**Kick-off: camera tilt servo for a toy quadcopter**

A large toy maker wants a micro servo that tilts the camera of its quadcopter, for new aircraft and as a complete spare. We supply 200,000 a year and renegotiate the price every year. This is a cheap product: piece count and assembly time matter more than refinement.

**Fit**
- The aircraft's pocket is 12.2 mm wide, 23.5 mm long and 20 mm deep. A clip holds the servo down.
- The tilt axis stands square to the pocket floor, on the centreline, 6.3 mm from the lead-end wall. That wall has a notch for the lead, 5 mm wide and 8 mm high from the floor.
- Overall height is at most 36 mm from the floor. The arm sweeps within 15 mm of the axis.
- Mass is at most 10 g with lead and plug.
- A 10 × 6 mm type label stays visible in the aircraft.

**Output**
- The customer's spare arms fit the common 20-tooth, 4.8 mm micro servo spline and a 2 mm screw.
- We supply one arm. It takes a 0.9 mm wire at several radii between 5 and 12 mm.
- Working torque is 0.05 N·m. Stall torque is 0.15 N·m and speed 540°/s, both on 4.8 V.
- The drive must bear 0.185 N·m, a stall on the full 6 V.
- Free play at the arm is at most 2.5°.

**Control and supply**
- A pulse comes every 20 ms: 1 to 2 ms commands 90°, 0.5 to 2.5 ms commands 180°.
- The arm must never turn through more than 210°, powered or not, or the camera's wires tear.
- Supply is 4.8 to 6 V, at most 1 A, and 4.5 W when stalled.
- The aircraft's socket takes a three-way 1.25 mm plug of the Molex 51021-0300 pattern, 50 mm from the pocket.

**Environment:** dry weather, 30 to 70 % humidity.

**Means:** we have a toolroom, plastics and rubber moulding, stamping, turning, die casting, sintering and board assembly, and the usual suppliers of small motors, sensors, fasteners and wire.

**Design reasoning**

**What the numbers ask for**

The worst steady load is 0.185 N·m at the output. On an arm hole 11.5 mm out that is 185 / 11.5 = 16 N. The working torque there is 50 / 11.5 = 4.3 N, far above the weight of a toy camera.

The pocket decides the motor. With 12 mm of case width, a 10 mm motor leaves walls of 0.85 mm; a 12 mm motor leaves none. A stock brushed motor of 8 × 10 × 12 mm gives 23,700 rpm on 4.8 V and about 0.94 mN·m at stall behind its bridge.

Torque and speed then leave a narrow window for the ratio. Four spur meshes pass about 61 %:
- Torque needs at least 150 / (0.94 × 0.61) = 261.6 : 1.
- Speed, 540°/s or 90 rpm, allows at most 23,700 / 90 = 263.3 : 1, before losses in bridge and gears.

The train is 47/9 × 50/10 × 37/12 × 26/8 = 261.7 : 1.

**Fitting 262 : 1 into a 12 mm case**

| Choice | Option | Result |
|---|---|---|
| Reduction | Worm and wheel | At 40 % efficiency, 0.15 N·m needs 399 : 1, which gives only 356°/s. Rejected |
| | Three spur meshes | 6.4 : 1 each. On 6 mm centres the pinion's pitch diameter is 1.6 mm, which leaves almost no rim on a 1 mm pin. Rejected |
| | Four spur meshes | Chosen |
| Axes | One per gear, in a row | 5.5 + 6 + 6 + 6 = 23.5 mm between the end axes alone. Rejected |
| | Gears stacked alternately on two axes | 11.5 mm from output to motor. Chosen |
| Position sensor | Magnet and chip | Needs a second board near the output, 18 mm above the main one. Rejected on cost |
| | Potentiometer on the output axis | Its shaft also carries the second gear and the output's lower end. Chosen |
| Case | Two halves split along the axes | The seam cuts every bearing. Rejected |
| | Three shells stacked along the axes | One moulding sets all the lower centres. Chosen |

The first and third gears run on a 1 × 14 mm hardened pin, 6 mm from the output. The second gear and the output gear share the potentiometer's 1.4 mm shaft. Overlapping wheels lie 0.35 mm apart, or 0.25 mm under the output wheel. The widest wheel, 10.16 mm, runs in a scallop of 10.5 mm, which leaves about 0.75 mm of wall.

**Teeth that survive a stall**

The output's working pitch radius is 6 × 26/34 = 4.59 mm, so the last mesh carries 185 / 4.59 = 40 N on a 4.4 mm face. The faces shrink toward the motor: 1.8, 1.2 and 0.7 mm. Estimated nominal root stresses at 0.185 N·m, with one tooth pair carrying, choose the plastics:

| Gear | Highest root stress | Material, with the stress it bears |
|---|---|---|
| Motor pinion | 15 MPa | PA6, 45 MPa moist |
| First gear | 37 MPa | PA6, 45 MPa moist |
| Second gear | 53 MPa | Acetal, 65 MPa |
| Third gear | 82 MPa | PA6-GF30, 110 MPa moist |
| Output gear | 54 MPa | Acetal, 65 MPa |

Acetal also runs against nylon in every mesh but the lightly loaded first one. All teeth are greased.

**Holding the output straight**

The output gear's 5 mm neck turns in a plain sleeve of the gear cover, with 0.08 mm of play over 2.05 mm of length. If the neck took the whole tooth force, 40 / cos 25° = 44 N, and the arm's 185 / 5.2 = 36 N at the inner hole as well, the pressure would be 80 / (5 × 2.05) = 7.8 MPa. That does not justify a ball bearing. The sleeve also takes thrust both ways, from the wheel below and the arm above. The potentiometer's own end play is larger, so no thrust reaches its track.

The potentiometer's shaft is of hardened steel. At 0.185 N·m it carries an estimated 210 MPa, and 330 MPa with the arm's 16 N at the outer hole in its worst direction; the inner holes load it more, up to 210 + 120 × 11.5 / 5.2 = 475 MPa. The usual hard free-cutting brass yields at about 400 MPa; the steel is ordered to bear at least 800 MPa.

A lug on the output gear's upper face meets two ribs under the cover's ceiling, 95° each way from neutral. The controller uses 90° each way, so in normal use the stops work only when something else turns the arm. The potentiometer's 220° covers it all.

**Pieces and how they are made**

At 200,000 a year all our own plastic pieces are moulded. Apart from the board, the rest is bought.

| Piece | Material | Process | What it asks of the shape |
|---|---|---|---|
| Three shells | PA6, black | Injection moulding | 0.5° draft; walls generally 0.9 mm, 0.6 to 0.85 round screws, motor and wheels, which nylon fills more readily than ABS |
| First, second, third and output gears | As in the table of root stresses | Injection moulding, three-plate | Three pin gates each, in 0.2 mm dimples |
| Motor pinion | PA6 | Injection moulding | Gate on a collar, off the teeth |
| Arm | Acetal | Injection moulding | Splined socket from below |
| Control board | FR4 | Etched, placed, reflowed | Made in panels and flashed there |
| Motor, potentiometer, pin, screws, tape, plug | – | Bought | – |

General moulding tolerance is too coarse for these gears. The tools are recut after first shots until cored bores and the neck hold ±0.01 mm and centres ±0.02 mm. Nylon is gauged after taking up room moisture.

**Board and wires**

The 13.8 × 9.8 mm board lies in the bottom cover. Its last 1.4 mm run under the motor, with a strip of insulating tape between the two. It reads the wiper to 10 bits, 220 / 1024 = 0.21° a count, and drives the motor through a four-transistor bridge. It holds the motor to 4.8 V, drops to working torque after half a second of stall, and lets go without pulses. Its components and firmware are not in the model yet.

The three-core lead leaves through a slot at the lower seam. A 0.25 mm bead there squeezes the 1.1 mm cores, to keep a light pull off the solder, which a pull test must confirm. Five inner wires lie in loops, so that the board lifts out. No wire crosses the moving joint.

**Assembly and service**

1. Press the pinion on the motor. Fit the motor, with glue, and the potentiometer, with its screw, into the middle case from below.
2. Press in the pin, then drop on the first, second, third and output gears.
3. Grease the teeth and fit the gear cover.
4. Solder the wires, lay in the board and fit the bottom cover.
5. Drive four 1 × 20 mm screws from below, through the two lower shells into the gear cover.
6. Push on the arm at neutral, pointing to the lead end, and screw it down. Latch the plug, then test.

The same four screws open the servo, but the customer changes it whole.

**Check against the brief**

| Target | Verdict |
|---|---|
| Pocket 12.2 × 23.5 mm | Met: 12.0 × 23.3 mm over the end stubs; 12.1 mm wide if the covers sit offset by their play, which leaves 0.1 mm for tolerance and moisture, still to be set. The case stands 2.5 mm out of the pocket; where the clip holds it is to be asked |
| Axis and lead notch | Met: axis 6.2 mm from the stub's face, 0.1 mm play each end; slot 3.4 mm wide, top at 5.2 mm |
| Height 36 mm, sweep 15 mm | Met: 32.6 mm over the arm's screw; 13.1 mm |
| Mass 10 g | To be weighed; estimate about 9 g, of which the motor is 3.2 g |
| Label 10 × 6 mm | Met, if the camera's linkage lets the arm point to the lead end at neutral, which is to be checked: recess 10.2 × 6.5 mm in the top face, from 9.6 mm off the axis. Between the stops the arm comes no nearer to it than 9.6 - 3.5 = 6.1 mm; pointing sideways at neutral, it would hide 13.1 - 9.6 = 3.5 mm of it at one end of its travel |
| Spline, screw, wire radii | Sizes met: 20 teeth, 4.8 mm, 2 mm screw, 1 mm holes at 5.2, 7.3, 9.4 and 11.5 mm; the fit of the customer's own arms is to be tested |
| Working torque 0.05 N·m | To be tested for heating; the torque is a third of stall |
| Stall 0.15 N·m, 540°/s | To be tested; calculation gives 0.150 N·m and 543°/s, with no margin. Bridge and gears slow the motor, so the speed will fall short: it needs a stronger winding, with at most 4.5 / 6 = 0.75 A at stall |
| Bear 0.185 N·m | To be tested: by estimate the teeth stay within their limits, and so does the steel potentiometer shaft at the inner arm hole, with 475 MPa against 800; but the shaft, its nylon bearing in the middle case and the gear pin need proof |
| Free play 2.5° | To be tested; estimate 1.9° |
| Pulse response | To be tested |
| Travel within 210° | Angle met: 190° between stops. Their strength is not shown: at 0.185 N·m the lug puts 185 / 4.1 = 45 N on 1.5 × 0.7 mm, 43 MPa against the cover's 45, and at full speed about 58 MPa. Lug and ribs must become deeper |
| 4.5 W stalled | Met if the firmware holds the motor to 4.8 V: 0.6 A × 6 V = 3.6 W |
| 1 A | To be tested; estimated peak 0.8 A on reversing, but 0.8 × 0.75 / 0.6 = 1.0 A with the strongest winding allowed, which leaves no margin |
| Plug and 50 mm reach | Met: about 58 mm of free lead |
| 30 to 70 % humidity | To be tested; centres should move ±0.02 mm |
| Cheap | Not costed: 24 pieces, with motor and potentiometer as one each, and 8 wires; assembly time and cost are to be worked out |

These weak spots stay open:
- The hardened steel shaft means a special potentiometer at a higher price, still to be quoted.
- There is no slip clutch. An arm blocked rigidly at full speed adds the rotor's momentum, an estimated 0.25 N·m in all, which can damage teeth: all gears but the motor pinion pass their limits, the output gear by the most, with 54 × 0.25 / 0.185 = 73 MPa against 65. It needs a clutch or stronger teeth before release.
- There is no brake. Without power, only friction and the motor's cogging hold the camera; the customer must say whether that will do.
- The fits depend on well-corrected tools, whose shots must be gauged first.

design.py (build123d, millimetres) builds the pieces and their assembly, and ends with product, the parts list, where each made piece names the folder of its shop programs. Its other words: bodies: what moves as one, the first standing still; joins: how the copies of a body hold; joints: a tree, each at 0 in the pose drawn; stops: copies that meet at the end of a range; couples: gears, screws, belts and cables; cables: drawn only; order: each copy with the way it comes from, and how far; show: about six seconds of the product at work; stands: false if it is held, hung or bolted down; mounted: what a wall, door or bench holds; part_of: the larger machine; yearly: how many are made in a year; spec: the ratings, loads, sizes and flows of such a product; drives: what moves each axis; tools: tool points with their payload. Part 1 of 2:

FILE: design.py
"""Micro servo for a camera tilt: three moulded shells, four spur meshes, a potentiometer on the output."""

from collections import namedtuple
from functools import cache
from math import acos, atan2, cos, degrees, pi, radians, sin, tan

from build123d import *


# The servo's own frame: Z up the output axis from the base, X toward the motor end, Y across.
UP = (Align.CENTER, Align.CENTER, Align.MIN)
DRAFT = 0.5

# Case
LENGTH, WIDTH, HEIGHT = 22.5, 12, 22.5
AXIS_FROM_END = 6
CASE_X = LENGTH / 2 - AXIS_FROM_END
CABLE_END, MOTOR_END = -AXIS_FROM_END, LENGTH - AXIS_FROM_END
LOW_SEAM, TOP_SEAM = 5.2, 15.8
CORNER_R, EDGE_R, SEAM_BREAK = 0.7, 0.15, 0.1
WALL, INSIDE_R = 0.9, 0.25

# Fits. The tools are recut after their first shots, until cored bores and the neck hold +-0.01, centres and the gears' lengths +-0.02
# Nylon is gauged and assembled with its room moisture taken up. From 30 to 70 % humidity the centres then move +-0.02: every mesh keeps
# some backlash and a contact ratio above 1, and the potentiometer's pocket keeps its press.
SHELL_PLAY = 0.05  # a side, where one shell locates in the next
END_PLAY = 0.05  # at each thrust face
RUN_PLAY, NECK_PLAY = 0.03, 0.08  # on the diameter: the gears' bores and the deck's bearing; the cover's bearing, where the horn screw swells the neck
SLIP_PLAY, SEAT_PLAY, BOTTOM_PLAY = 0.02, 0.03, 0.25  # the output on its shaft; a still part in its seat; beyond the end of a shaft
PRESS, LIGHT_PRESS, POT_PRESS = 0.03, 0.02, 0.05  # pin in the deck and motor pinion; pin in the cover and horn; potentiometer
PASS_GAP = 0.1  # between still and moving faces that bear nothing
LEAD_IN, SMALL_LEAD_IN, SHAFT_CHAMFER = 0.3, 0.2, 0.1

# Gear cover
BOSS_D, PIN_BOSS_D, BOSS_H, BOSS_EDGE_R = 11.4, 5.5, 4.5, 0.4
STUB_T, CABLE_STUB, MOTOR_STUB = 2.2, 0.2, 0.6
RECESS_W, RECESS_DEPTH, RECESS_RIM = 10.2, 0.2, 0.4
RECESS_L = 6.5
COVER_T = 1.1
WHEEL_ROOM_D, GEAR_ROOM_D, PINION_ROOM_D = 10.5, 10, 4.2  # round the second wheel, the output wheel and its pinion
SLEEVE_D, SLEEVE_DROP, SLEEVE_RISE = 6.4, 0.95, 0.5  # the output's bearing, below and above the roof: 5 MPa at stall
SOCKET_D, SOCKET_RISE = 2.8, 1.2  # the gear pin's socket, which goes on above the roof: 22 MPa at stall
STOP_ARC, STOP_RIB_T = 12, 0.7
ROOF_Z = HEIGHT + BOSS_H
CEILING_Z = ROOF_Z - WALL
SLEEVE_Z = CEILING_Z - SLEEVE_DROP

# Middle case
DECK_Z = TOP_SEAM - WALL
LIP_T, LIP_H, LIP_GAP = 0.8, 0.8, 6  # the lip's upper half is its lead-in; it is open beside the first wheel
POCKET_DEPTH, POCKET_WALL, MOTOR_PLAY = 2.8, 0.7, 0.15
BAY_END = 10.6
PAD_D, PAD_H = 2.8, 0.2  # thrust pad under the first gear
REST_D, REST_CUT = 3.6, 1.1  # boss that bears the potentiometer shaft and the second gear, flat toward the first wheel
CORING_X, CORING_Y, CORING_R = (3, 7), (1.4, 4.95), 0.45
POT_SCREW_AT, POT_PILOT_D, POT_PILOT_DEPTH, POT_BOSS_D, POT_BOSS_GAP = (5.2, -2.3), 1.1, 4, 2.8, 0.1
RIB_T, RIB_W, SIDE_RIB_X = 0.7, 0.8, 7.5

# Bottom cover
NOTCH, NOTCH_DEPTH = 2.3, 0.6
SLOT_W, SLOT_H = 3.4, 1.1
STEP, LEDGE_T, LEDGE_W, BACKSTOP_W = 3.1, 1.1, 0.8, 3
GRIP_W, GRIP_H, GRIP_ANGLE = 0.4, 0.25, 70  # the bead that relieves the lead
BACK_PLAY = 0.2  # behind the motor and round the board

# Case screws
SCREW_D, SCREW_L, SCREW_PITCH, SCREW_THREAD_L = 1, 20, 0.32, 5
SCREW_HEAD_D, SCREW_HEAD_H, SCREW_CROSS = 1.8, 0.5, (1.2, 0.3, 0.45)
SCREW_INSET, POST, GROOVE_W, GROOVE_L = 1.25, 2.5, 1.25, 2
SCREW_HOLE_D, SCREW_PILOT_D, SCREW_PILOT_Z, SCREW_PILOT_DEPTH = 1.1, 0.8, 18.1, 3.2
SCREWS = [(x, y) for x in (CABLE_END + SCREW_INSET, MOTOR_END - SCREW_INSET) for y in (SCREW_INSET - WIDTH / 2, WIDTH / 2 - SCREW_INSET)]

# Gear train, 261.7 : 1, involute teeth; the shifts close each mesh on its centres and share the stress between pinion and wheel
# From the motor on, with the gears pushed apart through their play, the contact ratios are 1.10, 1.12, 1.21 and 1.06.
# Root stresses at 0.185 N m, pinion / wheel: 15 / 24, 37 / 53, 51 / 82 and 60 / 54 MPa. Acetal yields at 65; moist, plain nylon
# bears 45 and the third gear's filled nylon 110. The controller holds a stall to four fifths of that torque.
# The rims under the compound gears' pinions are 0.9, 1.1 and 0.9 times as thick as their teeth are high.
Teeth = namedtuple("Teeth", "module count angle shift tip_d root_d")
BACKLASH, ROOT_ROUND = 0.1, 0.4  # in modules: 0.6 degrees at the horn, and 1.9 with all the bearings' play
MOTOR_PINION, FIRST_WHEEL = Teeth(0.2, 9, 25, 0.45, 2.32, 1.5), Teeth(0.2, 47, 25, -0.93, 9.42, 8.58)
FIRST_PINION, SECOND_WHEEL = Teeth(0.2, 10, 20, 0.5, 2.56, 1.74), Teeth(0.2, 50, 20, -0.5, 10.16, 9.34)
SECOND_PINION, THIRD_WHEEL = Teeth(0.25, 12, 25, 0.3, 3.6, 2.58), Teeth(0.25, 37, 25, -0.78, 9.32, 8.3)
THIRD_PINION, OUTPUT_WHEEL = Teeth(0.35, 8, 25, 0.25, 3.62, 2.25), Teeth(0.35, 26, 25, -0.1, 9.64, 8.25)
PIN_X, MOTOR_X = 6, 11.5
PIN_D, PIN_L, PIN_Z = 1, 14, 13.2  # hardened dowel
FIRST_W, SECOND_W, THIRD_W = 0.7, 1.2, 1.8  # widths of the wheels
WHEEL_GAP, OUTPUT_GAP = 0.35, 0.25  # between wheels that overlap: more than their end play and their rock together
THIRD_WEB_T, THIRD_WEB_D = 1.1, (4.4, 7)
FIRST_Z = TOP_SEAM + PAD_H + END_PLAY
SECOND_Z = FIRST_Z + FIRST_W + WHEEL_GAP
THIRD_Z = SECOND_Z + SECOND_W + WHEEL_GAP
OUTPUT_Z = THIRD_Z + THIRD_W + OUTPUT_GAP
SOCKET_Z = SLEEVE_Z + PASS_GAP
FIRST_H, SECOND_H, THIRD_H = THIRD_Z - END_PLAY - FIRST_Z, OUTPUT_Z - PASS_GAP - SECOND_Z, SOCKET_Z - END_PLAY - THIRD_Z  # over the pinions
PINION_H, COLLAR_D, COLLAR_H, PINION_ROUND_L = 2.2, 2.4, 0.25, 0.8
DIMPLE_D, DIMPLE_DEPTH, DIMPLES_R = 0.6, 0.2, 3.4  # three in each wheel's lower face hide the stubs of its gates
DIMPLES = [(DIMPLES_R * cos(radians(angle)), DIMPLES_R * sin(radians(angle))) for angle in (60, 180, 300)]

# Output gear, heights from the wheel's lower face. The cover's sleeve takes its thrust: from the wheel one way, from the horn the other
OUTPUT_W = SLEEVE_Z - END_PLAY - OUTPUT_Z
OUTPUT_HUB_D, NECK_D = 3, 5
RIM_BORE_D, RIM_DEPTH = 5.4, 2.9
KEY_CRUSH, KEY_RIB_D, KEY_RIB_Y = 0.03, 0.25, 0.35  # two ribs press on the shaft's flat, so that it has no play but pulls out by hand
PILOT_D, PILOT_DEPTH = 1.6, 5
LUG_ARC = 3 * 360 / OUTPUT_WHEEL.count  # the lug stands on three filled tooth gaps that never mesh
SWING = 95  # each way from neutral to a stop
SPLINE_TEETH, SPLINE_D, SPLINE_ROOT_D, SPLINE_L = 20, 4.8, 4.3, 3  # the 20-tooth micro servo spline

# Horn and its screw
HORN_Z, HORN_H, HUB_D = 27.6, 4.4, 7
ARM_T, ARM_ROOT_W, ARM_TIP_W, ARM_BLEND_R, REACH = 1.9, 5.8, 4.2, 1, 13.1
ARM_HOLE_D, ARM_HOLES, ARM_HOLE_R, ARM_HOLE_PITCH = 1, 4, 5.2, 2.1
COUNTERBORE_D, COUNTERBORE_DEPTH = 4.7, 0.7
HORN_BORE_D = 2.2
POSE = -18
HORN_TURN = 180  # at neutral the horn points to the cable end, so that it never covers the label

# Washer-head screws that form their own thread; the cross is its length, width and depth
Screw = namedtuple("Screw", "d length pitch washer_d washer_t dome_d dome_top_d dome_h cross")
HORN_SCREW = Screw(2, 5, 0.6, 4.5, 0.4, 3.6, 1.1, 0.9, (2.4, 0.55, 1.1))
POT_SCREW = Screw(1.4, 3.5, 0.45, 3.6, 0.3, 2.5, 0.8, 0.6, (1.6, 0.4, 0.7))
CROSS_ANGLE, CROSS_TAPER, SCREW_POINT = 20, 15, 0.25

# Motor, size M10, heights from its front face
MOTOR_D, MOTOR_FLATS, MOTOR_L, CAP_L, CAN_T = 10, 8, 12, 1.5, 0.4
BUSH_D, BUSH_H, REAR_BUSH_D, REAR_BUSH_H = 4, 0.6, 3, 0.8
MOTOR_SHAFT_D, MOTOR_SHAFT_L, MOTOR_FLAT = 1, 2.9, 0.15
MAGNET_BORE_D, MAGNET_L, MAGNET_ARC = 6.8, 8, 90
ARMATURE_D, ARMATURE_L, POLE_GAP, COMMUTATOR_D = 6.4, 6, 0.8, 2
MOTOR_TAG_Y, MOTOR_TAG_L, TAG_W, TAG_T = 3, 1.6, 0.9, 0.2
MOTOR_BACK = DECK_Z - MOTOR_L
BUSH_PLAY, ROTOR_END_PLAY = 0.02, 0.05

# Potentiometer, heights from its front face
POT_D, POT_L, POT_WELL_D, POT_WELL_DEPTH = 9, 4, 7.6, 2
POT_KEY_W, POT_KEY_L = 1.2, 0.4
POT_SHAFT_D, POT_SHAFT_L, POT_FLAT, POT_FLAT_L = 1.4, 9.8, 0.3, 2.6
POT_PLAY, POT_END_PLAY = 0.06, 0.15  # more than the case allows the shaft, so that no load on the horn reaches the track
KEY_DEPTH = DECK_Z + POT_SHAFT_L + BOTTOM_PLAY - OUTPUT_Z  # the shaft's end stays clear of the bore's floor
WIPER_D, WIPER_T, POT_RIVET_D, POT_RIVET_H = 6.4, 1.2, 2.4, 0.5
POT_TAG_Y, POT_TAG_PITCH, POT_TAG_L = 3.2, 1.6, 2

# Control board
BOARD_L, BOARD_W, BOARD_T, BOARD_Z = 13.8, 9.8, 0.8, 1.9
BOARD_END, BOARD_CUT, BOARD_R = -4.9, 1.55, 0.5
BOARD_TOP = BOARD_Z + BOARD_T
WIRE_D, WIRE_HOLE_D, WIRE_PITCH = 0.6, 0.6, 1.4
LEAD_PADS = [(-2.2, k * WIRE_PITCH) for k in (1, 0, -1)]  # ground, plus, signal
POT_PADS = [(k * WIRE_PITCH, 3.8) for k in (-1, 0, 1)]  # plus, wiper, ground
MOTOR_PADS = [(6.8, k * 1.6) for k in (1, -1)]
TAPE_L, TAPE_W, TAPE_T = 1.4, 5, 0.06

# Lead and plug: three ways at 1.25 mm, to the sizes of Molex PicoBlade 51021-0300
CORE_D = 1.1
PLUG_PITCH, FLANGE_W, FLANGE_H, FLANGE_T, FLANGE_DROP = 1.25, 5.5, 3.2, 0.8, 0.45
PLUG_W, PLUG_H, PLUG_L = 4.25, 2.3, 4
CAVITY_W, CAVITY_H, LATCH_W, LATCH_H = 1.1, 1.2, 0.45, 0.4
CAVITY_L, MOUTH = 3.5, 0.5
CONTACT_W, CONTACT_L, CONTACT_T, LANCE_L, LANCE_FROM_TIP = 0.8, 2.9, 0.15, 0.9, 1.4


def at_height(z):
    return Plane.XY.offset(z)


def drafted(outline, z, depth, end_r=0):
    """A prism that starts as the outline at height z, narrows by the draft and may end in a rounded edge."""
    with BuildPart() as prism:
        extrude(at_height(z) * outline, depth, dir=(0, 0, 1))
        sides = prism.faces().filter_by(Plane.XY, reverse=True)
        draft(sides, at_height(z), DRAFT if depth > 0 else -DRAFT)
        if end_r:
            fillet(prism.edges().group_by(Axis.Z)[-1 if depth > 0 else 0], end_r)
    return prism.part


def case_outline():
    with BuildSketch() as outline:
        with Locations((CASE_X, 0)):
            RectangleRounded(LENGTH, WIDTH, CORNER_R)
    return outline.sketch


def corner_blocks(size, where=SCREWS):
    """Squares that reach size in from the case's corners, rounded about the screws."""
    with BuildSketch() as blocks:
        with Locations([(CABLE_END if x < 0 else MOTOR_END, WIDTH / 2 * (1 if y > 0 else -1)) for x, y in where]):
            RectangleRounded(2 * size, 2 * size, size - SCREW_INSET)
    return blocks.sketch


def room_outline(play=0):
    """The inside of a shell at its seam, between the four screw posts."""
    with BuildSketch() as room:
        with Locations((CASE_X, 0)):
            Rectangle(LENGTH - 2 * (WALL + play), WIDTH - 2 * (WALL + play))
        add(corner_blocks(POST + play), mode=Mode.SUBTRACT)
    return room.sketch


def motor_outline(grow=0):
    with BuildSketch() as outline:
        Circle(MOTOR_D / 2 + grow)
        Rectangle(MOTOR_FLATS + 2 * grow, 2 * MOTOR_D, mode=Mode.INTERSECT)
    return outline.sketch


def board_bay(play=0):
    """The room under the deck from the cable end to the motor."""
    with BuildSketch() as bay:
        add(room_outline(play))
        with Locations((BAY_END - play, 0)):
            Rectangle(LENGTH, WIDTH, align=(Align.MIN, Align.CENTER), mode=Mode.SUBTRACT)
    return bay.sketch


def motor_bay():
    """The motor's pocket at the lower seam. Two case screws pass so close that they run in open grooves."""
    with BuildSketch() as bay:
        with Locations((MOTOR_X, 0)):
            add(motor_outline(MOTOR_PLAY))
        for x, y in SCREWS[2:]:
            toward = degrees(atan2(y, x - MOTOR_X))
            with Locations(Location((x, y), toward) * Pos(-GROOVE_L / 2, 0)):
                SlotCenterToCenter(GROOVE_L, GROOVE_W)
    return bay.sketch


def polar(radius, angle):
    return radius * cos(radians(angle)), radius * sin(radians(angle))


def sector(inner, outer, start, end):
    with BuildSketch() as ring:
        with BuildLine():
            CenterArc((0, 0), inner, start, end - start)
            CenterArc((0, 0), outer, start, end - start)
            Line(polar(inner, start), polar(outer, start))
            Line(polar(inner, end), polar(outer, end))
        make_face()
    return ring.sketch


def toothed(teeth):
    """A gear's outline with one tooth on +X: involute flanks and round roots."""
    alpha = radians(teeth.angle)
    base_r, tip_r, root_r = teeth.module * teeth.count / 2 * cos(alpha), teeth.tip_d / 2, teeth.root_d / 2
    half_tooth = (pi / 2 + 2 * teeth.shift * tan(alpha) - BACKLASH / 2) / teeth.count + tan(alpha) - alpha
    foot_r = root_r + ROOT_ROUND * teeth.module
    start_r = max(base_r, foot_r)

    def half_gap(radius):
        pressure = acos(min(base_r / radius, 1))
        return degrees(pi / teeth.count - half_tooth + tan(pressure) - pressure)

    radii = [start_r + (tip_r - start_r) * (k / 4) ** 1.5 for k in range(5)]
    foot_x, foot_y = polar(foot_r, half_gap(start_r))
    lean = radians(half_gap(start_r)) + acos(min(base_r / foot_r, 1))
    sag = (foot_x - root_r) * 4 / 3  # a cubic arch reaches three quarters of the way to its handles
    handle_x, handle_y = foot_x - sag, foot_y - sag * tan(lean)
    with BuildSketch() as gap:
        with BuildLine():
            for side in (1, -1):
                Spline([polar(r, side * half_gap(r)) for r in radii])
                if start_r > foot_r:
                    Line((foot_x, side * foot_y), polar(start_r, side * half_gap(start_r)))
            Bezier((foot_x, foot_y), (handle_x, handle_y), (handle_x, -handle_y), (foot_x, -foot_y))
            Polyline(polar(tip_r, half_gap(tip_r)), (tip_r + teeth.module, 0), polar(tip_r, -half_gap(tip_r)))
        make_face()
    with BuildSketch() as outline:
        Circle(tip_r)
        with PolarLocations(0, teeth.count, start_angle=180 / teeth.count):
            add(gap.sketch, mode=Mode.SUBTRACT)
    return outline.sketch


def spline_outline(grow=0):
    pitch = 360 / SPLINE_TEETH
    tooth = [(SPLINE_ROOT_D, -0.4), (SPLINE_D, -0.1), (SPLINE_D, 0.1), (SPLINE_ROOT_D, 0.4)]
    with BuildSketch() as outline:
        Polygon([polar((d + grow) / 2, (k + share) * pitch) for k in range(SPLINE_TEETH) for d, share in tooth], align=None)
    return outline.sketch


def flatted(d, flat):
    with BuildSketch() as outline:
        Circle(d / 2)
        with Locations((d / 2 - flat, 0)):
            Rectangle(d, 2 * d, align=(Align.MIN, Align.CENTER), mode=Mode.SUBTRACT)
    return outline.sketch


def lead_in(d, z, way=1, size=LEAD_IN, at=(0, 0)):
    """The cone that chamfers the mouth of a bore at height z; the bore runs toward way."""
    with BuildPart() as cone:
        with Locations(Plane((*at, z), z_dir=(0, 0, way))):
            Cone(d / 2 + size, d / 2, size, align=UP)
    return cone.part


def chamfered_end(outline, d, z, length):
    """Teeth from height z up, their upper ends chamfered so that they find their mates."""
    with BuildPart() as teeth:
        with Locations((0, 0, z)):
            Cylinder(d / 2 + SHAFT_CHAMFER, length, align=UP)
        chamfer(teeth.edges().sort_by(Axis.Z)[-1], LEAD_IN + SHAFT_CHAMFER)
        extrude(at_height(z) * outline, length, dir=(0, 0, 1), mode=Mode.INTERSECT)
    return teeth.part


def keyed_bore(section, d, round_l, depth):
    """A bore that starts round behind a lead-in, and rises by a ramp to its keyed section."""
    with BuildPart() as bore:
        Cylinder(d / 2, depth, align=UP)
        split(bisect_by=Plane((d / 2, 0, round_l), z_dir=(2, 0, 1)), keep=Keep.BOTTOM)
        extrude(section, depth, dir=(0, 0, 1))
        add(lead_in(d, 0))
    return bore.part


def gate_dimples():
    return [lead_in(DIMPLE_D, 0, size=DIMPLE_DEPTH, at=at) for at in DIMPLES]


def screw_holes(narrow_z, wide_z):
    """The four clearance holes, drafted toward the shell's open side."""
    depth = abs(wide_z - narrow_z)
    with BuildPart() as holes:
        with Locations([Plane((x, y, narrow_z), z_dir=(0, 0, wide_z - narrow_z)) for x, y in SCREWS]):
            Cone(SCREW_HOLE_D / 2, SCREW_HOLE_D / 2 + depth * tan(radians(DRAFT)), depth, align=UP)
    return holes.part


def cross_recess(top, length, width, depth):
    with BuildPart() as recess:
        for plane in (Plane.XZ, Plane.YZ):
            with BuildSketch(plane):
                Polygon((-length / 2, top), (-width / 2, top - depth), (width / 2, top - depth), (length / 2, top), align=None)
            extrude(amount=width / 2, both=True)
        with BuildSketch(at_height(top)):
            RegularPolygon(length / 4 + width / 2, 4)
        extrude(amount=-depth, taper=CROSS_TAPER)
    return recess.part


@cache
def gear_cover_skin():
    with BuildPart() as skin:
        extrude(at_height(TOP_SEAM) * case_outline(), HEIGHT - TOP_SEAM, taper=DRAFT)
        fillet(skin.edges().group_by(Axis.Z)[-1], EDGE_R)
        with BuildSketch(at_height(TOP_SEAM)):
            with Locations((CASE_X + (MOTOR_STUB - CABLE_STUB) / 2, 0)):
                Rectangle(LENGTH + CABLE_STUB + MOTOR_STUB, WIDTH)
        extrude(amount=STUB_T, taper=DRAFT)
        with BuildSketch(at_height(HEIGHT)):
            Circle(BOSS_D / 2)
            with Locations((PIN_X / 2, 0)):
                SlotCenterToCenter(PIN_X, PIN_BOSS_D)
        extrude(amount=BOSS_H, taper=DRAFT)
        fillet(skin.edges().group_by(Axis.Z)[-1], BOSS_EDGE_R)
        with Locations((0, 0, ROOF_Z)):
            Cylinder(SLEEVE_D / 2, SLEEVE_RISE, align=UP)
        with Locations((PIN_X, 0, ROOF_Z)):
            Cylinder(SOCKET_D / 2, SOCKET_RISE, align=UP)
        fillet(skin.edges().group_by(Axis.Z)[-1], BOSS_EDGE_R)
        with BuildSketch(at_height(HEIGHT)):
            with Locations((MOTOR_END - RECESS_RIM - RECESS_L / 2, 0)):
                RectangleRounded(RECESS_L, RECESS_W, EDGE_R)
        extrude(amount=-RECESS_DEPTH, mode=Mode.SUBTRACT)
    return skin.part


def make_gear_cover():
    plate_z = HEIGHT - COVER_T
    stop_angle, rib_start = 180 - SWING - LUG_ARC / 2, SLEEVE_D / 2 - SMALL_LEAD_IN
    with BuildPart() as cover:
        add(gear_cover_skin())
        add(drafted(room_outline(), TOP_SEAM, plate_z - TOP_SEAM, INSIDE_R), mode=Mode.SUBTRACT)
        # The walls are scalloped round the second wheel
        with BuildSketch(at_height(TOP_SEAM)):
            Circle(WHEEL_ROOM_D / 2)
        extrude(amount=THIRD_Z + WHEEL_GAP - TOP_SEAM, taper=DRAFT, mode=Mode.SUBTRACT)
        # Room for the output wheel and its pinion; its small corner clears the stop lug
        with BuildSketch(mode=Mode.PRIVATE) as gear_room:
            Circle(GEAR_ROOM_D / 2)
            with Locations((PIN_X, 0)):
                Circle(PINION_ROOM_D / 2)
        add(drafted(gear_room.sketch, plate_z - COVER_T, CEILING_Z - plate_z + COVER_T, EDGE_R), mode=Mode.SUBTRACT)
        # Plain bearing of the output
        with Locations((0, 0, SLEEVE_Z)):
            Cylinder(SLEEVE_D / 2, SLEEVE_DROP, align=UP)
            Cylinder((NECK_D + NECK_PLAY) / 2, SLEEVE_DROP + WALL + SLEEVE_RISE, align=UP, mode=Mode.SUBTRACT)
        add(lead_in(NECK_D + NECK_PLAY, SLEEVE_Z), mode=Mode.SUBTRACT)
        # End stops for the output gear's lug: two ribs from the sleeve to the wall. A third rib braces the pin's socket
        with BuildSketch(at_height(SOCKET_Z)):
            for start in (-stop_angle, stop_angle - STOP_ARC):
                add(sector(rib_start, (GEAR_ROOM_D + BOSS_D) / 4, start, start + STOP_ARC))
            with Locations((rib_start, 0)):
                Rectangle(PIN_X + (PINION_ROOM_D + PIN_BOSS_D) / 4 - rib_start, STOP_RIB_T, align=(Align.MIN, Align.CENTER))
            with Locations((PIN_X, 0)):
                Circle(SOCKET_D / 2)
        extrude(amount=CEILING_Z + WALL / 2 - SOCKET_Z)
        with Locations((PIN_X, 0, SOCKET_Z)):
            Cylinder((PIN_D - LIGHT_PRESS) / 2, PIN_Z + PIN_L + BOTTOM_PLAY - SOCKET_Z, align=UP, mode=Mode.SUBTRACT)
        add(lead_in(PIN_D - LIGHT_PRESS, SOCKET_Z, at=(PIN_X, 0)), mode=Mode.SUBTRACT)
        # Stepped holes of the case screws: clearance, then the pilot
        add(screw_holes(SCREW_PILOT_Z, TOP_SEAM), mode=Mode.SUBTRACT)
        add([lead_in(SCREW_PILOT_D, SCREW_PILOT_Z, size=(SCREW_D - SCREW_PILOT_D) / 2, at=screw) for screw in SCREWS], mode=Mode.SUBTRACT)
        with Locations([(x, y, SCREW_PILOT_Z) for x, y in SCREWS]):
            Cone(SCREW_PILOT_D / 2, SCREW_PILOT_D / 2 - SCREW_PILOT_DEPTH * tan(radians(DRAFT)), SCREW_PILOT_DEPTH, align=UP, mode=Mode.SUBTRACT)
    return cover.part


@cache
def middle_case_skin():
    with BuildPart() as skin:
        extrude(at_height(LOW_SEAM) * case_outline(), TOP_SEAM - LOW_SEAM, taper=DRAFT)
        chamfer(skin.edges().group_by(Axis.Z)[-1], SEAM_BREAK / 2)
        # A lip round each end locates the gear cover
        extrude(at_height(TOP_SEAM) * room_outline(SHELL_PLAY), LIP_H / 2)
        loft([at_height(TOP_SEAM + LIP_H / 2) * room_outline(SHELL_PLAY), at_height(TOP_SEAM + LIP_H) * room_outline(LEAD_IN)], ruled=True)
        with BuildSketch(at_height(TOP_SEAM)):
            add(room_outline(SHELL_PLAY + LIP_T))
            with Locations((PIN_X, 0)):
                Rectangle(LIP_GAP, WIDTH)
        extrude(amount=LIP_H, mode=Mode.SUBTRACT)
        with Locations((PIN_X, 0, TOP_SEAM)):
            Cylinder(PAD_D / 2, PAD_H, align=UP)
        with BuildSketch(at_height(TOP_SEAM)):
            Circle(REST_D / 2)
            with Locations((REST_CUT, 0)):
                Rectangle(REST_D, REST_D, align=(Align.MIN, Align.CENTER), mode=Mode.SUBTRACT)
        extrude(amount=SECOND_Z - END_PLAY - TOP_SEAM)
        with Locations((PIN_X, 0, PIN_Z)):
            Cylinder((PIN_D - PRESS) / 2, TOP_SEAM + PAD_H - PIN_Z, align=UP, mode=Mode.SUBTRACT)
        add(lead_in(PIN_D - PRESS, TOP_SEAM + PAD_H, -1, at=(PIN_X, 0)), mode=Mode.SUBTRACT)
    return skin.part


def locating_ribs(overlap):
    """Four ribs that enter the bottom cover and hold the board down; overlap runs them into the wall."""
    wall_y, wall_x, post_y = WIDTH / 2 - WALL + overlap, CABLE_END + WALL - overlap, WIDTH / 2 - POST + overlap
    with BuildSketch() as ribs:
        with Locations((SIDE_RIB_X, wall_y)):
            Rectangle(RIB_W, RIB_T + overlap, align=(Align.CENTER, Align.MAX))
        with Locations((wall_x, post_y)):
            Rectangle(RIB_T + overlap, RIB_W + overlap, align=(Align.MIN, Align.MAX))
        mirror(about=Plane.XZ)
    return ribs.sketch


def motor_mouth(way):
    """The chamfer of the motor's pocket at the lower seam; the pocket runs toward way."""
    with BuildPart() as mouth:
        with BuildSketch(Plane((MOTOR_X, 0, LOW_SEAM), x_dir=(1, 0, 0), z_dir=(0, 0, way))):
            add(motor_outline(MOTOR_PLAY + LEAD_IN))
        extrude(amount=2 * LEAD_IN, taper=45)
    return mouth.part


def coring_outline(from_y):
    """What is left beside the walls of the two pockets, outward of from_y."""
    with BuildSketch() as coring:
        with Locations((CORING_X[0], from_y)):
            Rectangle(CORING_X[1] - CORING_X[0], CORING_Y[1] - from_y, align=Align.MIN)
        Circle(POT_D / 2 + POCKET_WALL, mode=Mode.SUBTRACT)
        with Locations((MOTOR_X, 0)):
            add(motor_outline(MOTOR_PLAY + POCKET_WALL), mode=Mode.SUBTRACT)
        offset(amount=-CORING_R, kind=Kind.INTERSECTION)
        offset(amount=CORING_R)
    return coring.sketch


def make_middle_case():
    pocket_z, boss_z = DECK_Z - POCKET_DEPTH, DECK_Z - POT_L + POT_BOSS_GAP
    with BuildPart() as case:
        add(middle_case_skin())
        add(drafted(board_bay() - locating_ribs(WALL / 2), LOW_SEAM, pocket_z - LOW_SEAM), mode=Mode.SUBTRACT)
        add(drafted(motor_bay(), LOW_SEAM, DECK_Z - LOW_SEAM), mode=Mode.SUBTRACT)
        add(motor_mouth(1), mode=Mode.SUBTRACT)
        extrude(at_height(BOARD_TOP + BACK_PLAY) * locating_ribs(-SHELL_PLAY), LOW_SEAM - BOARD_TOP - BACK_PLAY)
        chamfer(case.edges().group_by(Axis.Z)[0], SMALL_LEAD_IN)
        # Keyed pocket of the potentiometer, and coring between it and the motor
        with BuildSketch(at_height(pocket_z)):
            Circle((POT_D - POT_PRESS) / 2)
            with Locations((-POT_D / 2, 0)):
                Rectangle(2 * POT_KEY_L + SEAT_PLAY, POT_KEY_W + SEAT_PLAY)
        extrude(amount=POCKET_DEPTH, mode=Mode.SUBTRACT)
        add(lead_in(POT_D - POT_PRESS, pocket_z), mode=Mode.SUBTRACT)
        add(drafted(coring_outline(CORING_Y[0]), pocket_z, POCKET_DEPTH), mode=Mode.SUBTRACT)
        add(drafted(coring_outline(POT_BOSS_D / 2 + POT_BOSS_GAP - POT_SCREW_AT[1]), pocket_z, POCKET_DEPTH).mirror(Plane.XZ), mode=Mode.SUBTRACT)
        # The screw's boss ends short of the potentiometer's back, so that the head bears on that
        with BuildSketch(at_height(boss_z)):
            with Locations(POT_SCREW_AT):
                Circle(POT_BOSS_D / 2)
            Circle((POT_D - POT_PRESS) / 2, mode=Mode.SUBTRACT)
        extrude(amount=pocket_z + LEAD_IN - boss_z)
        add(lead_in(POT_D - POT_PRESS, boss_z, size=SMALL_LEAD_IN), mode=Mode.SUBTRACT)
        with Locations((*POT_SCREW_AT, boss_z)):
            Cone(POT_PILOT_D / 2, POT_PILOT_D / 2 - POT_PILOT_DEPTH * tan(radians(DRAFT)), POT_PILOT_DEPTH, align=UP, mode=Mode.SUBTRACT)
        add(lead_in(POT_PILOT_D, boss_z, size=SMALL_LEAD_IN, at=POT_SCREW_AT), mode=Mode.SUBTRACT)
        # Bearing of the potentiometer shaft, seat of the motor's bush
        with BuildSketch(at_height(DECK_Z)):
            Circle((POT_SHAFT_D + RUN_PLAY) / 2)
            with Locations((MOTOR_X, 0)):
                Circle((BUSH_D + SEAT_PLAY) / 2)
        extrude(amount=SECOND_Z - DECK_Z, mode=Mode.SUBTRACT)
        add(lead_in(POT_SHAFT_D + RUN_PLAY, DECK_Z), mode=Mode.SUBTRACT)
        add(lead_in(BUSH_D + SEAT_PLAY, DECK_Z, at=(MOTOR_X, 0)), mode=Mode.SUBTRACT)
        add(screw_holes(TOP_SEAM, LOW_SEAM), mode=Mode.SUBTRACT)
    return case.part


@cache
def bottom_cover_skin():
    with BuildPart() as skin:
        extrude(at_height(LOW_SEAM) * case_outline(), -LOW_SEAM, taper=DRAFT)
        fillet(skin.edges().group_by(Axis.Z)[0], EDGE_R)
        chamfer(skin.edges().group_by(Axis.Z)[-1], SEAM_BREAK)
        extrude(corner_blocks(NOTCH), NOTCH_DEPTH, mode=Mode.SUBTRACT)
    return skin.part


def make_bottom_cover():
    with BuildPart() as cover:
        add(bottom_cover_skin())
        add(drafted(board_bay() + motor_bay(), LOW_SEAM, WALL - LOW_SEAM), mode=Mode.SUBTRACT)
        # The rim is chamfered for the board, the locating ribs and the motor
        extrude(at_height(LOW_SEAM) * board_bay(-LEAD_IN), -2 * LEAD_IN, taper=45, mode=Mode.SUBTRACT)
        add(motor_mouth(-1), mode=Mode.SUBTRACT)
        # Steps and ledges under the board
        with BuildSketch(at_height(WALL)):
            add(corner_blocks(STEP, SCREWS[:2]))
            with Locations((SIDE_RIB_X, WIDTH / 2 - WALL), (SIDE_RIB_X, WALL - WIDTH / 2)):
                Rectangle(LEDGE_W, 2 * LEDGE_T)
            with Locations((CASE_X, 0)):
                Rectangle(LENGTH - WALL, WIDTH - WALL, mode=Mode.INTERSECT)
        extrude(amount=BOARD_Z - WALL)
        # Steps and a rib behind the motor; the rib also stops the board's end
        with BuildSketch(at_height(WALL)):
            add(corner_blocks(STEP, SCREWS[2:]))
            with Locations((BOARD_END + BOARD_L + BACK_PLAY, 0)):
                Rectangle(RIB_T, BACKSTOP_W, align=(Align.MIN, Align.CENTER))
            with Locations((CASE_X, 0)):
                Rectangle(LENGTH - WALL, WIDTH - WALL, mode=Mode.INTERSECT)
        extrude(amount=MOTOR_BACK - BACK_PLAY - WALL)
        # Slot of the lead, with a bead that squeezes its cores against the middle case
        with BuildSketch(Plane.XZ):
            with Locations((CABLE_END + WALL / 2, LOW_SEAM - SLOT_H)):
                Rectangle(3 * WALL, SLOT_H, align=(Align.CENTER, Align.MIN))
                Trapezoid(GRIP_W, GRIP_H, GRIP_ANGLE, align=(Align.CENTER, Align.MIN), mode=Mode.SUBTRACT)
        extrude(amount=SLOT_W / 2, both=True, mode=Mode.SUBTRACT)
        add(screw_holes(NOTCH_DEPTH, LOW_SEAM), mode=Mode.SUBTRACT)
    return cover.part


def compound_gear(wheel, width, pinion, height, shaft_d):
    with BuildPart() as gear:
        extrude(toothed(wheel), width)
        add(chamfered_end(toothed(pinion), pinion.tip_d, width, height - width))
        Cylinder((shaft_d + RUN_PLAY) / 2, height, align=UP, mode=Mode.SUBTRACT)
        add(lead_in(shaft_d + RUN_PLAY, 0, size=SMALL_LEAD_IN), mode=Mode.SUBTRACT)
        add(gate_dimples(), mode=Mode.SUBTRACT)
    return gear.part


def make_first_gear():
    return compound_gear(FIRST_WHEEL, FIRST_W, FIRST_PINION, FIRST_H, PIN_D)


def make_second_gear():
    return compound_gear(SECOND_WHEEL, SECOND_W, SECOND_PINION, SECOND_H, POT_SHAFT_D)


def make_third_gear():
    with BuildPart() as gear:
        add(compound_gear(THIRD_WHEEL, THIRD_W, THIRD_PINION, THIRD_H, PIN_D))
        # The wide wheel is cored down to a web
        with BuildSketch(at_height(THIRD_WEB_T)):
            Circle(THIRD_WEB_D[1] / 2)
            Circle(THIRD_WEB_D[0] / 2, mode=Mode.SUBTRACT)
        extrude(amount=THIRD_W - THIRD_WEB_T, mode=Mode.SUBTRACT)
        fillet(gear.edges().filter_by(GeomType.CIRCLE).filter_by_position(Axis.Z, THIRD_WEB_T - END_PLAY, THIRD_WEB_T + END_PLAY), INSIDE_R)
    return gear.part


def make_motor_pinion():
    bore_d = MOTOR_SHAFT_D - PRESS
    with BuildPart() as pinion:
        # The collar lies under the first wheel, so the pinion cannot creep off its shaft
        Cylinder(COLLAR_D / 2, COLLAR_H, align=UP)
        add(chamfered_end(toothed(MOTOR_PINION), MOTOR_PINION.tip_d, COLLAR_H, PINION_H - COLLAR_H))
        # It is pressed on until the ramp meets the shoulder of the shaft's flat
        add(keyed_bore(flatted(bore_d, MOTOR_FLAT), bore_d, PINION_ROUND_L, PINION_H), mode=Mode.SUBTRACT)
    return pinion.part


def make_output_gear():
    neck_top, spline_top = ROOF_Z + SLEEVE_RISE - OUTPUT_Z, HORN_Z + SPLINE_L - OUTPUT_Z
    bore_d = POT_SHAFT_D + SLIP_PLAY
    with BuildPart() as gear:
        extrude(toothed(OUTPUT_WHEEL), OUTPUT_W)
        # Stop lug. On the lower face, as in other servos, it could reach only 0.35 over a stop; here it bears on 1.5 x 0.7
        lug = sector(SLEEVE_D / 2 + PASS_GAP, OUTPUT_WHEEL.tip_d / 2, 180 - LUG_ARC / 2, 180 + LUG_ARC / 2)
        extrude(lug, CEILING_Z - PASS_GAP - OUTPUT_Z, dir=(0, 0, 1))
        Cylinder(NECK_D / 2, neck_top, align=UP)
        chamfer(gear.edges().sort_by(Axis.Z)[-1], SHAFT_CHAMFER / 2)
        add(chamfered_end(spline_outline(), SPLINE_D, neck_top, spline_top - neck_top))
        # Cored underside round the hub
        with BuildSketch():
            Circle(RIM_BORE_D / 2)
        extrude(amount=RIM_DEPTH, taper=2 * DRAFT, mode=Mode.SUBTRACT)
        Cylinder(OUTPUT_HUB_D / 2, RIM_DEPTH, align=UP)
        fillet(gear.edges().filter_by(GeomType.CIRCLE).filter_by_position(Axis.Z, RIM_DEPTH - END_PLAY, RIM_DEPTH + END_PLAY), INSIDE_R)
        add(gate_dimples(), mode=Mode.SUBTRACT)
        # Bore for the potentiometer shaft: round where the shaft bends most, then keyed by two crush ribs on the flat
        with BuildSketch(mode=Mode.PRIVATE) as key:
            add(flatted(bore_d, POT_FLAT - SLIP_PLAY))
            with Locations([(POT_SHAFT_D / 2 - POT_FLAT - KEY_CRUSH + KEY_RIB_D / 2, side * KEY_RIB_Y) for side in (1, -1)]):
                Circle(KEY_RIB_D / 2, mode=Mode.SUBTRACT)
        add(keyed_bore(key.sketch, bore_d, KEY_DEPTH - POT_FLAT_L, KEY_DEPTH), mode=Mode.SUBTRACT)
        # Pilot hole of the horn screw
        with Locations((0, 0, spline_top)):
            Hole(PILOT_D / 2, PILOT_DEPTH)
        add(lead_in(PILOT_D, spline_top, -1), mode=Mode.SUBTRACT)
    return gear.part


def make_horn():
    arm_z, tip_x = HORN_H - ARM_T, REACH - ARM_TIP_W / 2
    lean = degrees(acos((ARM_ROOT_W - ARM_TIP_W) / 2 / tip_x))
    root, tip = polar(ARM_ROOT_W / 2, lean), polar(ARM_TIP_W / 2, lean)
    with BuildPart() as horn:
        with BuildSketch(at_height(arm_z)) as arm:
            Circle(HUB_D / 2)
            Polygon((root[0], -root[1]), (tip_x + tip[0], -tip[1]), (tip_x + tip[0], tip[1]), root, align=None)
            with Locations((tip_x, 0)):
                Circle(ARM_TIP_W / 2)
            fillet(arm.vertices().filter_by_position(Axis.X, 0, HUB_D / 2, inclusive=(False, False)), ARM_BLEND_R)
        extrude(amount=ARM_T, taper=DRAFT)
        fillet(horn.edges().group_by(Axis.Z)[-1], EDGE_R)
        with BuildSketch(at_height(arm_z)):
            Circle(HUB_D / 2)
        extrude(amount=-arm_z, taper=DRAFT)
        # The socket grips the spline, and its lead-in starts outside the teeth
        extrude(spline_outline(-LIGHT_PRESS), SPLINE_L, mode=Mode.SUBTRACT)
        add(lead_in(SPLINE_ROOT_D - 2 * LIGHT_PRESS, 0, size=(SPLINE_D - SPLINE_ROOT_D) / 2 + LEAD_IN), mode=Mode.SUBTRACT)
        with Locations((0, 0, HORN_H)):
            CounterBoreHole(HORN_BORE_D / 2, COUNTERBORE_D / 2, COUNTERBORE_DEPTH)
            with Locations([(ARM_HOLE_R + k * ARM_HOLE_PITCH, 0) for k in range(ARM_HOLES)]):
                Hole(ARM_HOLE_D / 2)
    return horn.part


def board_outline():
    with BuildSketch() as outline:
        with Locations((BOARD_END, 0)):
            Rectangle(BOARD_L, BOARD_W, align=(Align.MIN, Align.CENTER))
        with Locations((BOARD_END, BOARD_W / 2), (BOARD_END, -BOARD_W / 2)):
            RectangleRounded(2 * BOARD_CUT, 2 * BOARD_CUT, 2 * BOARD_R, mode=Mode.SUBTRACT)
        fillet(outline.vertices().group_by(Axis.X)[-1], BOARD_R)
    return outline.sketch


def make_control_board():
    with BuildPart() as board:
        with BuildSketch():
            add(board_outline())
            with Locations(LEAD_PADS + POT_PADS + MOTOR_PADS):
                Circle(WIRE_HOLE_D / 2, mode=Mode.SUBTRACT)
        extrude(amount=BOARD_T)
    return board.part


def make_insulating_tape():
    with BuildPart() as tape:
        Box(TAPE_L, TAPE_W, TAPE_T, align=(Align.MAX, Align.CENTER, Align.MIN))
    return tape.part


def make_motor_can():
    can_l = MOTOR_L - CAP_L
    with BuildPart() as can:
        extrude(motor_outline(), -can_l)
        Cylinder(BUSH_D / 2, BUSH_H, align=UP)
        extrude(at_height(-CAN_T) * motor_outline(-CAN_T), CAN_T - can_l, mode=Mode.SUBTRACT)
        # Two ferrite magnets
        with BuildSketch(at_height(-CAN_T)):
            with PolarLocations(0, 2):
                add(sector(MAGNET_BORE_D / 2, (MOTOR_D - CAN_T) / 2, 90 - MAGNET_ARC / 2, 90 + MAGNET_ARC / 2))
        extrude(amount=-MAGNET_L)
        Hole((MOTOR_SHAFT_D + BUSH_PLAY) / 2)
    return can.part


def make_motor_end_cap():
    with BuildPart() as cap:
        extrude(motor_outline(), CAP_L)
        with Locations((0, 0, -REAR_BUSH_H)):
            Cylinder(REAR_BUSH_D / 2, REAR_BUSH_H, align=UP)
        with Locations((0, MOTOR_TAG_Y, -MOTOR_TAG_L), (0, -MOTOR_TAG_Y, -MOTOR_TAG_L)):
            Box(TAG_W, TAG_T, MOTOR_TAG_L, align=UP)
        Cylinder((MOTOR_SHAFT_D + BUSH_PLAY) / 2, CAP_L, align=UP, mode=Mode.SUBTRACT)
    return cap.part


def make_motor_rotor():
    flat_l = PINION_H - PINION_ROUND_L
    with BuildPart() as rotor:
        with Locations((0, 0, ROTOR_END_PLAY - MOTOR_L)):
            Cylinder(MOTOR_SHAFT_D / 2, MOTOR_L + MOTOR_SHAFT_L - flat_l - ROTOR_END_PLAY, align=UP)
        extrude(at_height(MOTOR_SHAFT_L) * flatted(MOTOR_SHAFT_D, MOTOR_FLAT), -flat_l)
        chamfer(rotor.edges().group_by(Axis.Z)[-1], SHAFT_CHAMFER)
        # Three-pole armature, spacer and commutator
        with BuildSketch(at_height(-CAN_T - (MAGNET_L - ARMATURE_L) / 2)):
            Circle(ARMATURE_D / 2)
            with PolarLocations(ARMATURE_D / 2, 3):
                Rectangle(ARMATURE_D / 2, POLE_GAP, mode=Mode.SUBTRACT)
        extrude(amount=-ARMATURE_L)
        with BuildSketch(at_height(-CAN_T - ROTOR_END_PLAY)):
            Circle(COMMUTATOR_D / 2)
        extrude(amount=CAN_T + CAP_L + 2 * ROTOR_END_PLAY - MOTOR_L)
    return rotor.part


def make_potentiometer_body():
    with BuildPart() as body:
        with BuildSketch():
            Circle(POT_D / 2)
            with Locations((-POT_D / 2, 0)):
                Rectangle(2 * POT_KEY_L, POT_KEY_W)
        extrude(amount=-POT_L)
        CounterBoreHole((POT_SHAFT_D + POT_PLAY) / 2, POT_WELL_D / 2, POT_WELL_DEPTH)
        with Locations([(k * POT_TAG_PITCH, POT_TAG_Y, -POT_L - POT_TAG_L) for k in (-1, 0, 1)]):
            Box(TAG_W, TAG_T, POT_TAG_L, align=UP)
    return body.part


def make_potentiometer_shaft():
    tail_z = -POT_L - POT_END_PLAY - POT_RIVET_H
    with BuildPart() as shaft:
        with Locations((0, 0, tail_z)):
            Cylinder(POT_RIVET_D / 2, POT_RIVET_H, align=UP)
            Cylinder(POT_SHAFT_D / 2, POT_SHAFT_L - POT_FLAT_L - tail_z, align=UP)
        extrude(at_height(POT_SHAFT_L) * flatted(POT_SHAFT_D, POT_FLAT), -POT_FLAT_L)
        chamfer(shaft.edges().group_by(Axis.Z)[-1], SHAFT_CHAMFER)
        with Locations((0, 0, POT_END_PLAY - POT_WELL_DEPTH)):
            Cylinder(WIPER_D / 2, WIPER_T, align=UP)
    return shaft.part


def make_gear_pin():
    with BuildPart() as pin:
        Cylinder(PIN_D / 2, PIN_L, align=UP)
        chamfer(pin.edges().filter_by(GeomType.CIRCLE), SHAFT_CHAMFER)
    return pin.part


def make_case_screw():
    with BuildPart() as screw:
        Cylinder(SCREW_HEAD_D / 2, SCREW_HEAD_H, align=UP)
        fillet(screw.edges().sort_by(Axis.Z)[-1], EDGE_R)
        with Locations((0, 0, -SCREW_L)):
            Cylinder(SCREW_D / 2, SCREW_L, align=UP)
        chamfer(screw.edges().sort_by(Axis.Z)[0], SCREW_D / 5)
        add(cross_recess(SCREW_HEAD_H, *SCREW_CROSS), mode=Mode.SUBTRACT)
    return screw.part


def washer_head_screw(size):
    r, top = size.d / 2, size.washer_t + size.dome_h
    with BuildPart() as screw:
        with BuildSketch(Plane.XZ):
            with BuildLine():
                Polyline((size.dome_top_d / 2, top), (0, top), (0, -size.length), (r - SCREW_POINT, -size.length), (r, SCREW_POINT - size.length),
                         (r, 0), (size.washer_d / 2, 0), (size.washer_d / 2, size.washer_t), (size.dome_d / 2, size.washer_t))
                EllipticalCenterArc((size.dome_top_d / 2, size.washer_t), (size.dome_d - size.dome_top_d) / 2, size.dome_h, start_angle=0, arc_size=90)
            make_face()
        revolve(axis=Axis.Z)
        add(cross_recess(top, *size.cross), mode=Mode.SUBTRACT)
    return screw.part


def make_horn_screw():
    return washer_head_screw(HORN_SCREW)


def make_potentiometer_screw():
    return washer_head_screw(POT_SCREW)

def make_plug_housing():
    with BuildPart() as plug:
        with Locations((0, -FLANGE_DROP)):
            Box(FLANGE_W, FLANGE_H, FLANGE_T, align=UP)
        Box(PLUG_W, PLUG_H, PLUG_L, align=UP)
        chamfer(plug.edges().group_by(Axis.Z)[-1], SMALL_LEAD_IN)
        with GridLocations(PLUG_PITCH, 0, 3, 1):
            Box(CAVITY_W, CAVITY_H, CAVITY_L - CONTACT_L, align=UP, mode=Mode.SUBTRACT)
            Box(CONTACT_W, CAVITY_H, CAVITY_L, align=UP, mode=Mode.SUBTRACT)
            Box(MOUTH, MOUTH, PLUG_L, align=UP, mode=Mode.SUBTRACT)
            with Locations((0, CAVITY_H / 2)):
                Box(LATCH_W, 2 * LATCH_H, FLANGE_T, align=UP, mode=Mode.SUBTRACT)
            # Windows in which the contacts' lances catch
            with Locations((0, PLUG_H / 2, CAVITY_L - LANCE_FROM_TIP)):
                Box(LATCH_W, PLUG_H, LANCE_FROM_TIP, align=UP, mode=Mode.SUBTRACT)
    return plug.part


def make_plug_contact():
    with BuildPart() as contact:
        with BuildSketch():
            Rectangle(CONTACT_W, CAVITY_H)
            Rectangle(CONTACT_W - 2 * CONTACT_T, CAVITY_H - 2 * CONTACT_T, mode=Mode.SUBTRACT)
        extrude(amount=CONTACT_L)
        with BuildSketch(Plane.YZ):
            with Locations((CAVITY_H / 2, CONTACT_L - LANCE_FROM_TIP)):
                Polygon((0, 0), (LATCH_H, 0), (0, LANCE_L), align=None)
        extrude(amount=CONTACT_T, both=True)
    return contact.part


def meshed(driver, driver_angle, toward, follower):
    """The angle at which the follower's teeth lie in the driver's gaps; toward points from driver to follower."""
    return toward + 180 + (180 - (driver_angle - toward) * driver.count) / follower.count


THIRD_ANGLE = meshed(OUTPUT_WHEEL, POSE, 0, THIRD_PINION)
SECOND_ANGLE = meshed(THIRD_WHEEL, THIRD_ANGLE, 180, SECOND_PINION)
FIRST_ANGLE = meshed(SECOND_WHEEL, SECOND_ANGLE, 0, FIRST_PINION)
MOTOR_ANGLE = meshed(FIRST_WHEEL, FIRST_ANGLE, 0, MOTOR_PINION)

SERVO = Plane(origin=(0, HEIGHT, MOTOR_END + MOTOR_STUB), x_dir=(0, 0, -1), z_dir=(0, -1, 0)).location
PLUG = Plane(origin=(8.1, 24.7, 33.6), x_dir=(-0.78, -0.24, 0.57), z_dir=(-0.34, 0.94, -0.07)).location


def place(x=0, y=0, z=0, turn=0):
    return SERVO * Location((x, y, z), (0, 0, turn))


if __name__ == "__main__":
    case_screw, plug_contact = make_case_screw(), make_plug_contact()
    assembly = Compound(children=[
        place() * make_middle_case(),  # Middle case-1
        place() * make_gear_cover(),  # Gear cover-1
        place() * make_bottom_cover(),  # Bottom cover-1
        *[place(x, y, NOTCH_DEPTH) * Rot(180, 0, 0) * case_screw for x, y in SCREWS],  # Case screw
        place(MOTOR_X, 0, DECK_Z) * make_motor_can(),  # Motor can-1
        place(MOTOR_X, 0, MOTOR_BACK) * make_motor_end_cap(),  # Motor end cap-1
        place(MOTOR_X, 0, DECK_Z, MOTOR_ANGLE) * make_motor_rotor(),  # Motor rotor-1
        place(MOTOR_X, 0, DECK_Z + MOTOR_SHAFT_L - PINION_H, MOTOR_ANGLE) * make_motor_pinion(),  # Motor pinion-1
        place(PIN_X, 0, PIN_Z) * make_gear_pin(),  # Gear pin-1
        place(PIN_X, 0, FIRST_Z, FIRST_ANGLE) * make_first_gear(),  # First gear-1
        place(0, 0, SECOND_Z, SECOND_ANGLE) * make_second_gear(),  # Second gear-1
        place(PIN_X, 0, THIRD_Z, THIRD_ANGLE) * make_third_gear(),  # Third gear-1
        place(0, 0, OUTPUT_Z, POSE) * make_output_gear(),  # Output gear-1
        place(0, 0, DECK_Z) * make_potentiometer_body(),  # Potentiometer body-1
        place(0, 0, DECK_Z, POSE) * make_potentiometer_shaft(),  # Potentiometer shaft-1
        place(*POT_SCREW_AT, DECK_Z - POT_L) * Rot(180, 0, 0) * make_potentiometer_screw(),  # Potentiometer screw-1
        place(0, 0, HORN_Z, POSE + HORN_TURN) * make_horn(),  # Horn-1
        place(0, 0, HORN_Z + HORN_H - COUNTERBORE_DEPTH, CROSS_ANGLE) * make_horn_screw(),  # Horn screw-1
        place(0, 0, BOARD_Z) * make_control_board(),  # Control board-1
        place(BOARD_END + BOARD_L, 0, BOARD_TOP) * make_insulating_tape(),  # Insulating tape-1
        PLUG * make_plug_housing(),  # Plug housing-1
        *[PLUG * Pos(k * PLUG_PITCH, 0, CAVITY_L - CONTACT_L) * plug_contact for k in (1, 0, -1)],  # Plug contact
    ])


def point(x, y, z, frame=SERVO):
    return [round(v, 3) for v in (frame * Pos(x, y, z)).position]


def heading(x, y, z, frame=SERVO):
    return list((Vector(point(x, y, z, frame)) - frame.position).normalized())


def stations(*stops, frame=SERVO):
    """Places on a cable's way, each with its direction."""
    return [["case", point(*at, frame), heading(*way, frame)] for at, way in stops]


BROWN_WAY = [(0.2, 18.1, 26.6), (-0.1, 19.2, 30), (0.1, 21.8, 32.5), (0.9, 25.2, 33.4), (2.4, 28.1, 32.1), (4, 29.3, 29.1), (5.5, 29, 25.8), (7.1, 27.6, 22.9),
             (8.4, 24.9, 20.9), (9.2, 21.4, 20.3), (9.4, 18.2, 21.8), (9, 16.6, 24.9), (8.5, 16.6, 28.5), (8.1, 18, 31.8), (7.7, 20.9, 33.9)]
RED_WAY = [(-0.9, 18.1, 26.6), (-1.2, 19.2, 30), (-1.1, 21.8, 32.4), (-0.3, 25.2, 33.3), (1.2, 28.2, 32), (2.8, 29.4, 29.1), (4.3, 29.1, 25.8), (5.8, 27.7, 22.9),
           (7.2, 25.1, 20.8), (8.1, 21.8, 20), (8.2, 18.4, 21.1), (7.5, 16.6, 24.1), (6.9, 16.8, 27.6), (7.4, 18.4, 30.7), (8.1, 21.2, 32.8)]
YELLOW_WAY = [(-2, 18.1, 26.5), (-2.3, 19.4, 29.7), (-2.2, 21.9, 32.1), (-1.5, 25.2, 33.1), (-0.1, 28.2, 32), (1.5, 29.5, 29.2), (3, 29.2, 26), (4.5, 28, 23.1),
              (5.9, 25.7, 20.8), (6.9, 22.6, 19.7), (7.1, 19.2, 20.3), (6.6, 17.2, 23), (6.9, 17.8, 26.4), (7.7, 19.4, 29.5), (8.9, 21.6, 32)]


def lead_core(k, way, finish):
    """From its hole in the board in one bend to the slot, then through the air to its contact."""
    y, z, to_slot, along = (1 - k) * CORE_D, LOW_SEAM - SLOT_H / 2, (-1, 0, 0), (0, 0, 1)
    inside = stations(((*LEAD_PADS[k], BOARD_TOP), (-1, 0, 2.2)), ((CABLE_END + WALL, y, z), to_slot), ((CABLE_END, y, z), to_slot))
    plug = stations((((1 - k) * PLUG_PITCH, 0, CAVITY_L - CONTACT_L), along), frame=PLUG)
    path = [Vector(p) for p in (inside[-1][1], *way, plug[0][1])]
    loop = [["case", list(p), list((after - before).normalized())] for before, p, after in zip(path, path[1:], path[2:])]
    return {"d": CORE_D, "finish": finish, "through": inside + loop + plug}


# The five inner wires lie in loops, so that the board lifts out of the case to be soldered or changed.
LOOP_R, POT_LOOP_Y, MOTOR_LOOP_X, MOTOR_LOOP_Y = 2, -1.6, 4, 2.4  # the motor's wires turn short of the solder joints under the board


def bend(centre, first, second, degrees_round):
    """Stations on an arc of a loop, which starts toward first from the centre and turns toward second."""
    first, second = Vector(first), Vector(second)
    turns = [polar(1, angle) for angle in range(0, degrees_round + 1, 45)]
    return [(Vector(centre) + (first * c + second * s) * LOOP_R, second * c - first * s) for c, s in turns]


def pot_wire(k, finish):
    (x, y), z = POT_PADS[k], DECK_Z - POT_L - POT_TAG_L + TAG_W
    tag = ((k - 1) * POT_TAG_PITCH, POT_TAG_Y - TAG_T / 2, z)
    loop = bend((x, POT_LOOP_Y, z - LOOP_R), (0, 0, 1), (0, -1, 0), 180) + bend((x, y - LOOP_R, z - 3 * LOOP_R), (0, 0, 1), (0, 1, 0), 90)
    return {"d": WIRE_D, "finish": finish, "through": stations((tag, (0, -1, 0)), *loop, ((x, y, BOARD_TOP), (0, 0, -1)))}


def motor_wire(k, finish):
    side = 1 - 2 * k
    tag = (MOTOR_X - TAG_W / 2, side * MOTOR_TAG_Y, MOTOR_BACK - MOTOR_TAG_L + WIRE_D / 2)
    past_ledge = (SIDE_RIB_X, side * (WIDTH / 2 - WALL - LEDGE_T - WIRE_D), (WALL + BOARD_Z) / 2)
    loop = bend((MOTOR_LOOP_X, side * MOTOR_LOOP_Y, (WALL + BOARD_Z) / 2), (0, side, 0), (-1, 0, 0), 180)
    return {"d": WIRE_D, "finish": finish, "through": stations((tag, (-1, 0, 0)), (past_ledge, (-1, 0.3 * side, 0)), *loop, ((*MOTOR_PADS[k], BOARD_Z), (1, 0.6 * side, 0.5)))}


def own_thread(d, pitch, length, threaded):
    return [{"male": True, "d": d, "pitch": -pitch, "from": [0, 0, threaded - length], "to": [0, 0, -length]}]


OUT, IN = [0, -1, 0], [0, 1, 0]
BLACK, WHITE = "#26262e plastic", "#f1f2e8 plastic"
MOTOR = "brushed DC motor M10, 8 x 10 x 12, 6 V; at 4.8 V 23700 rpm, stall 1 mN m and 0.6 A"
POTENTIOMETER = "special carbon potentiometer 5 kOhm, 9 mm, 220 degrees, hardened steel shaft 1.4 with flat, yield at least 800 MPa"
LEAD_PLUG = "three-way plug with crimp contacts, 1.25 pitch, 1 A, to the sizes of Molex PicoBlade 51021-0300"

product = {
    "name": "Micro servo for camera tilt",
    "yearly": 200000,
    "part_of": "camera quadcopter",
    "stands": False,
    "mounted": ["Middle case-1"],  # a pocket in the aircraft grips the sides of all three shells
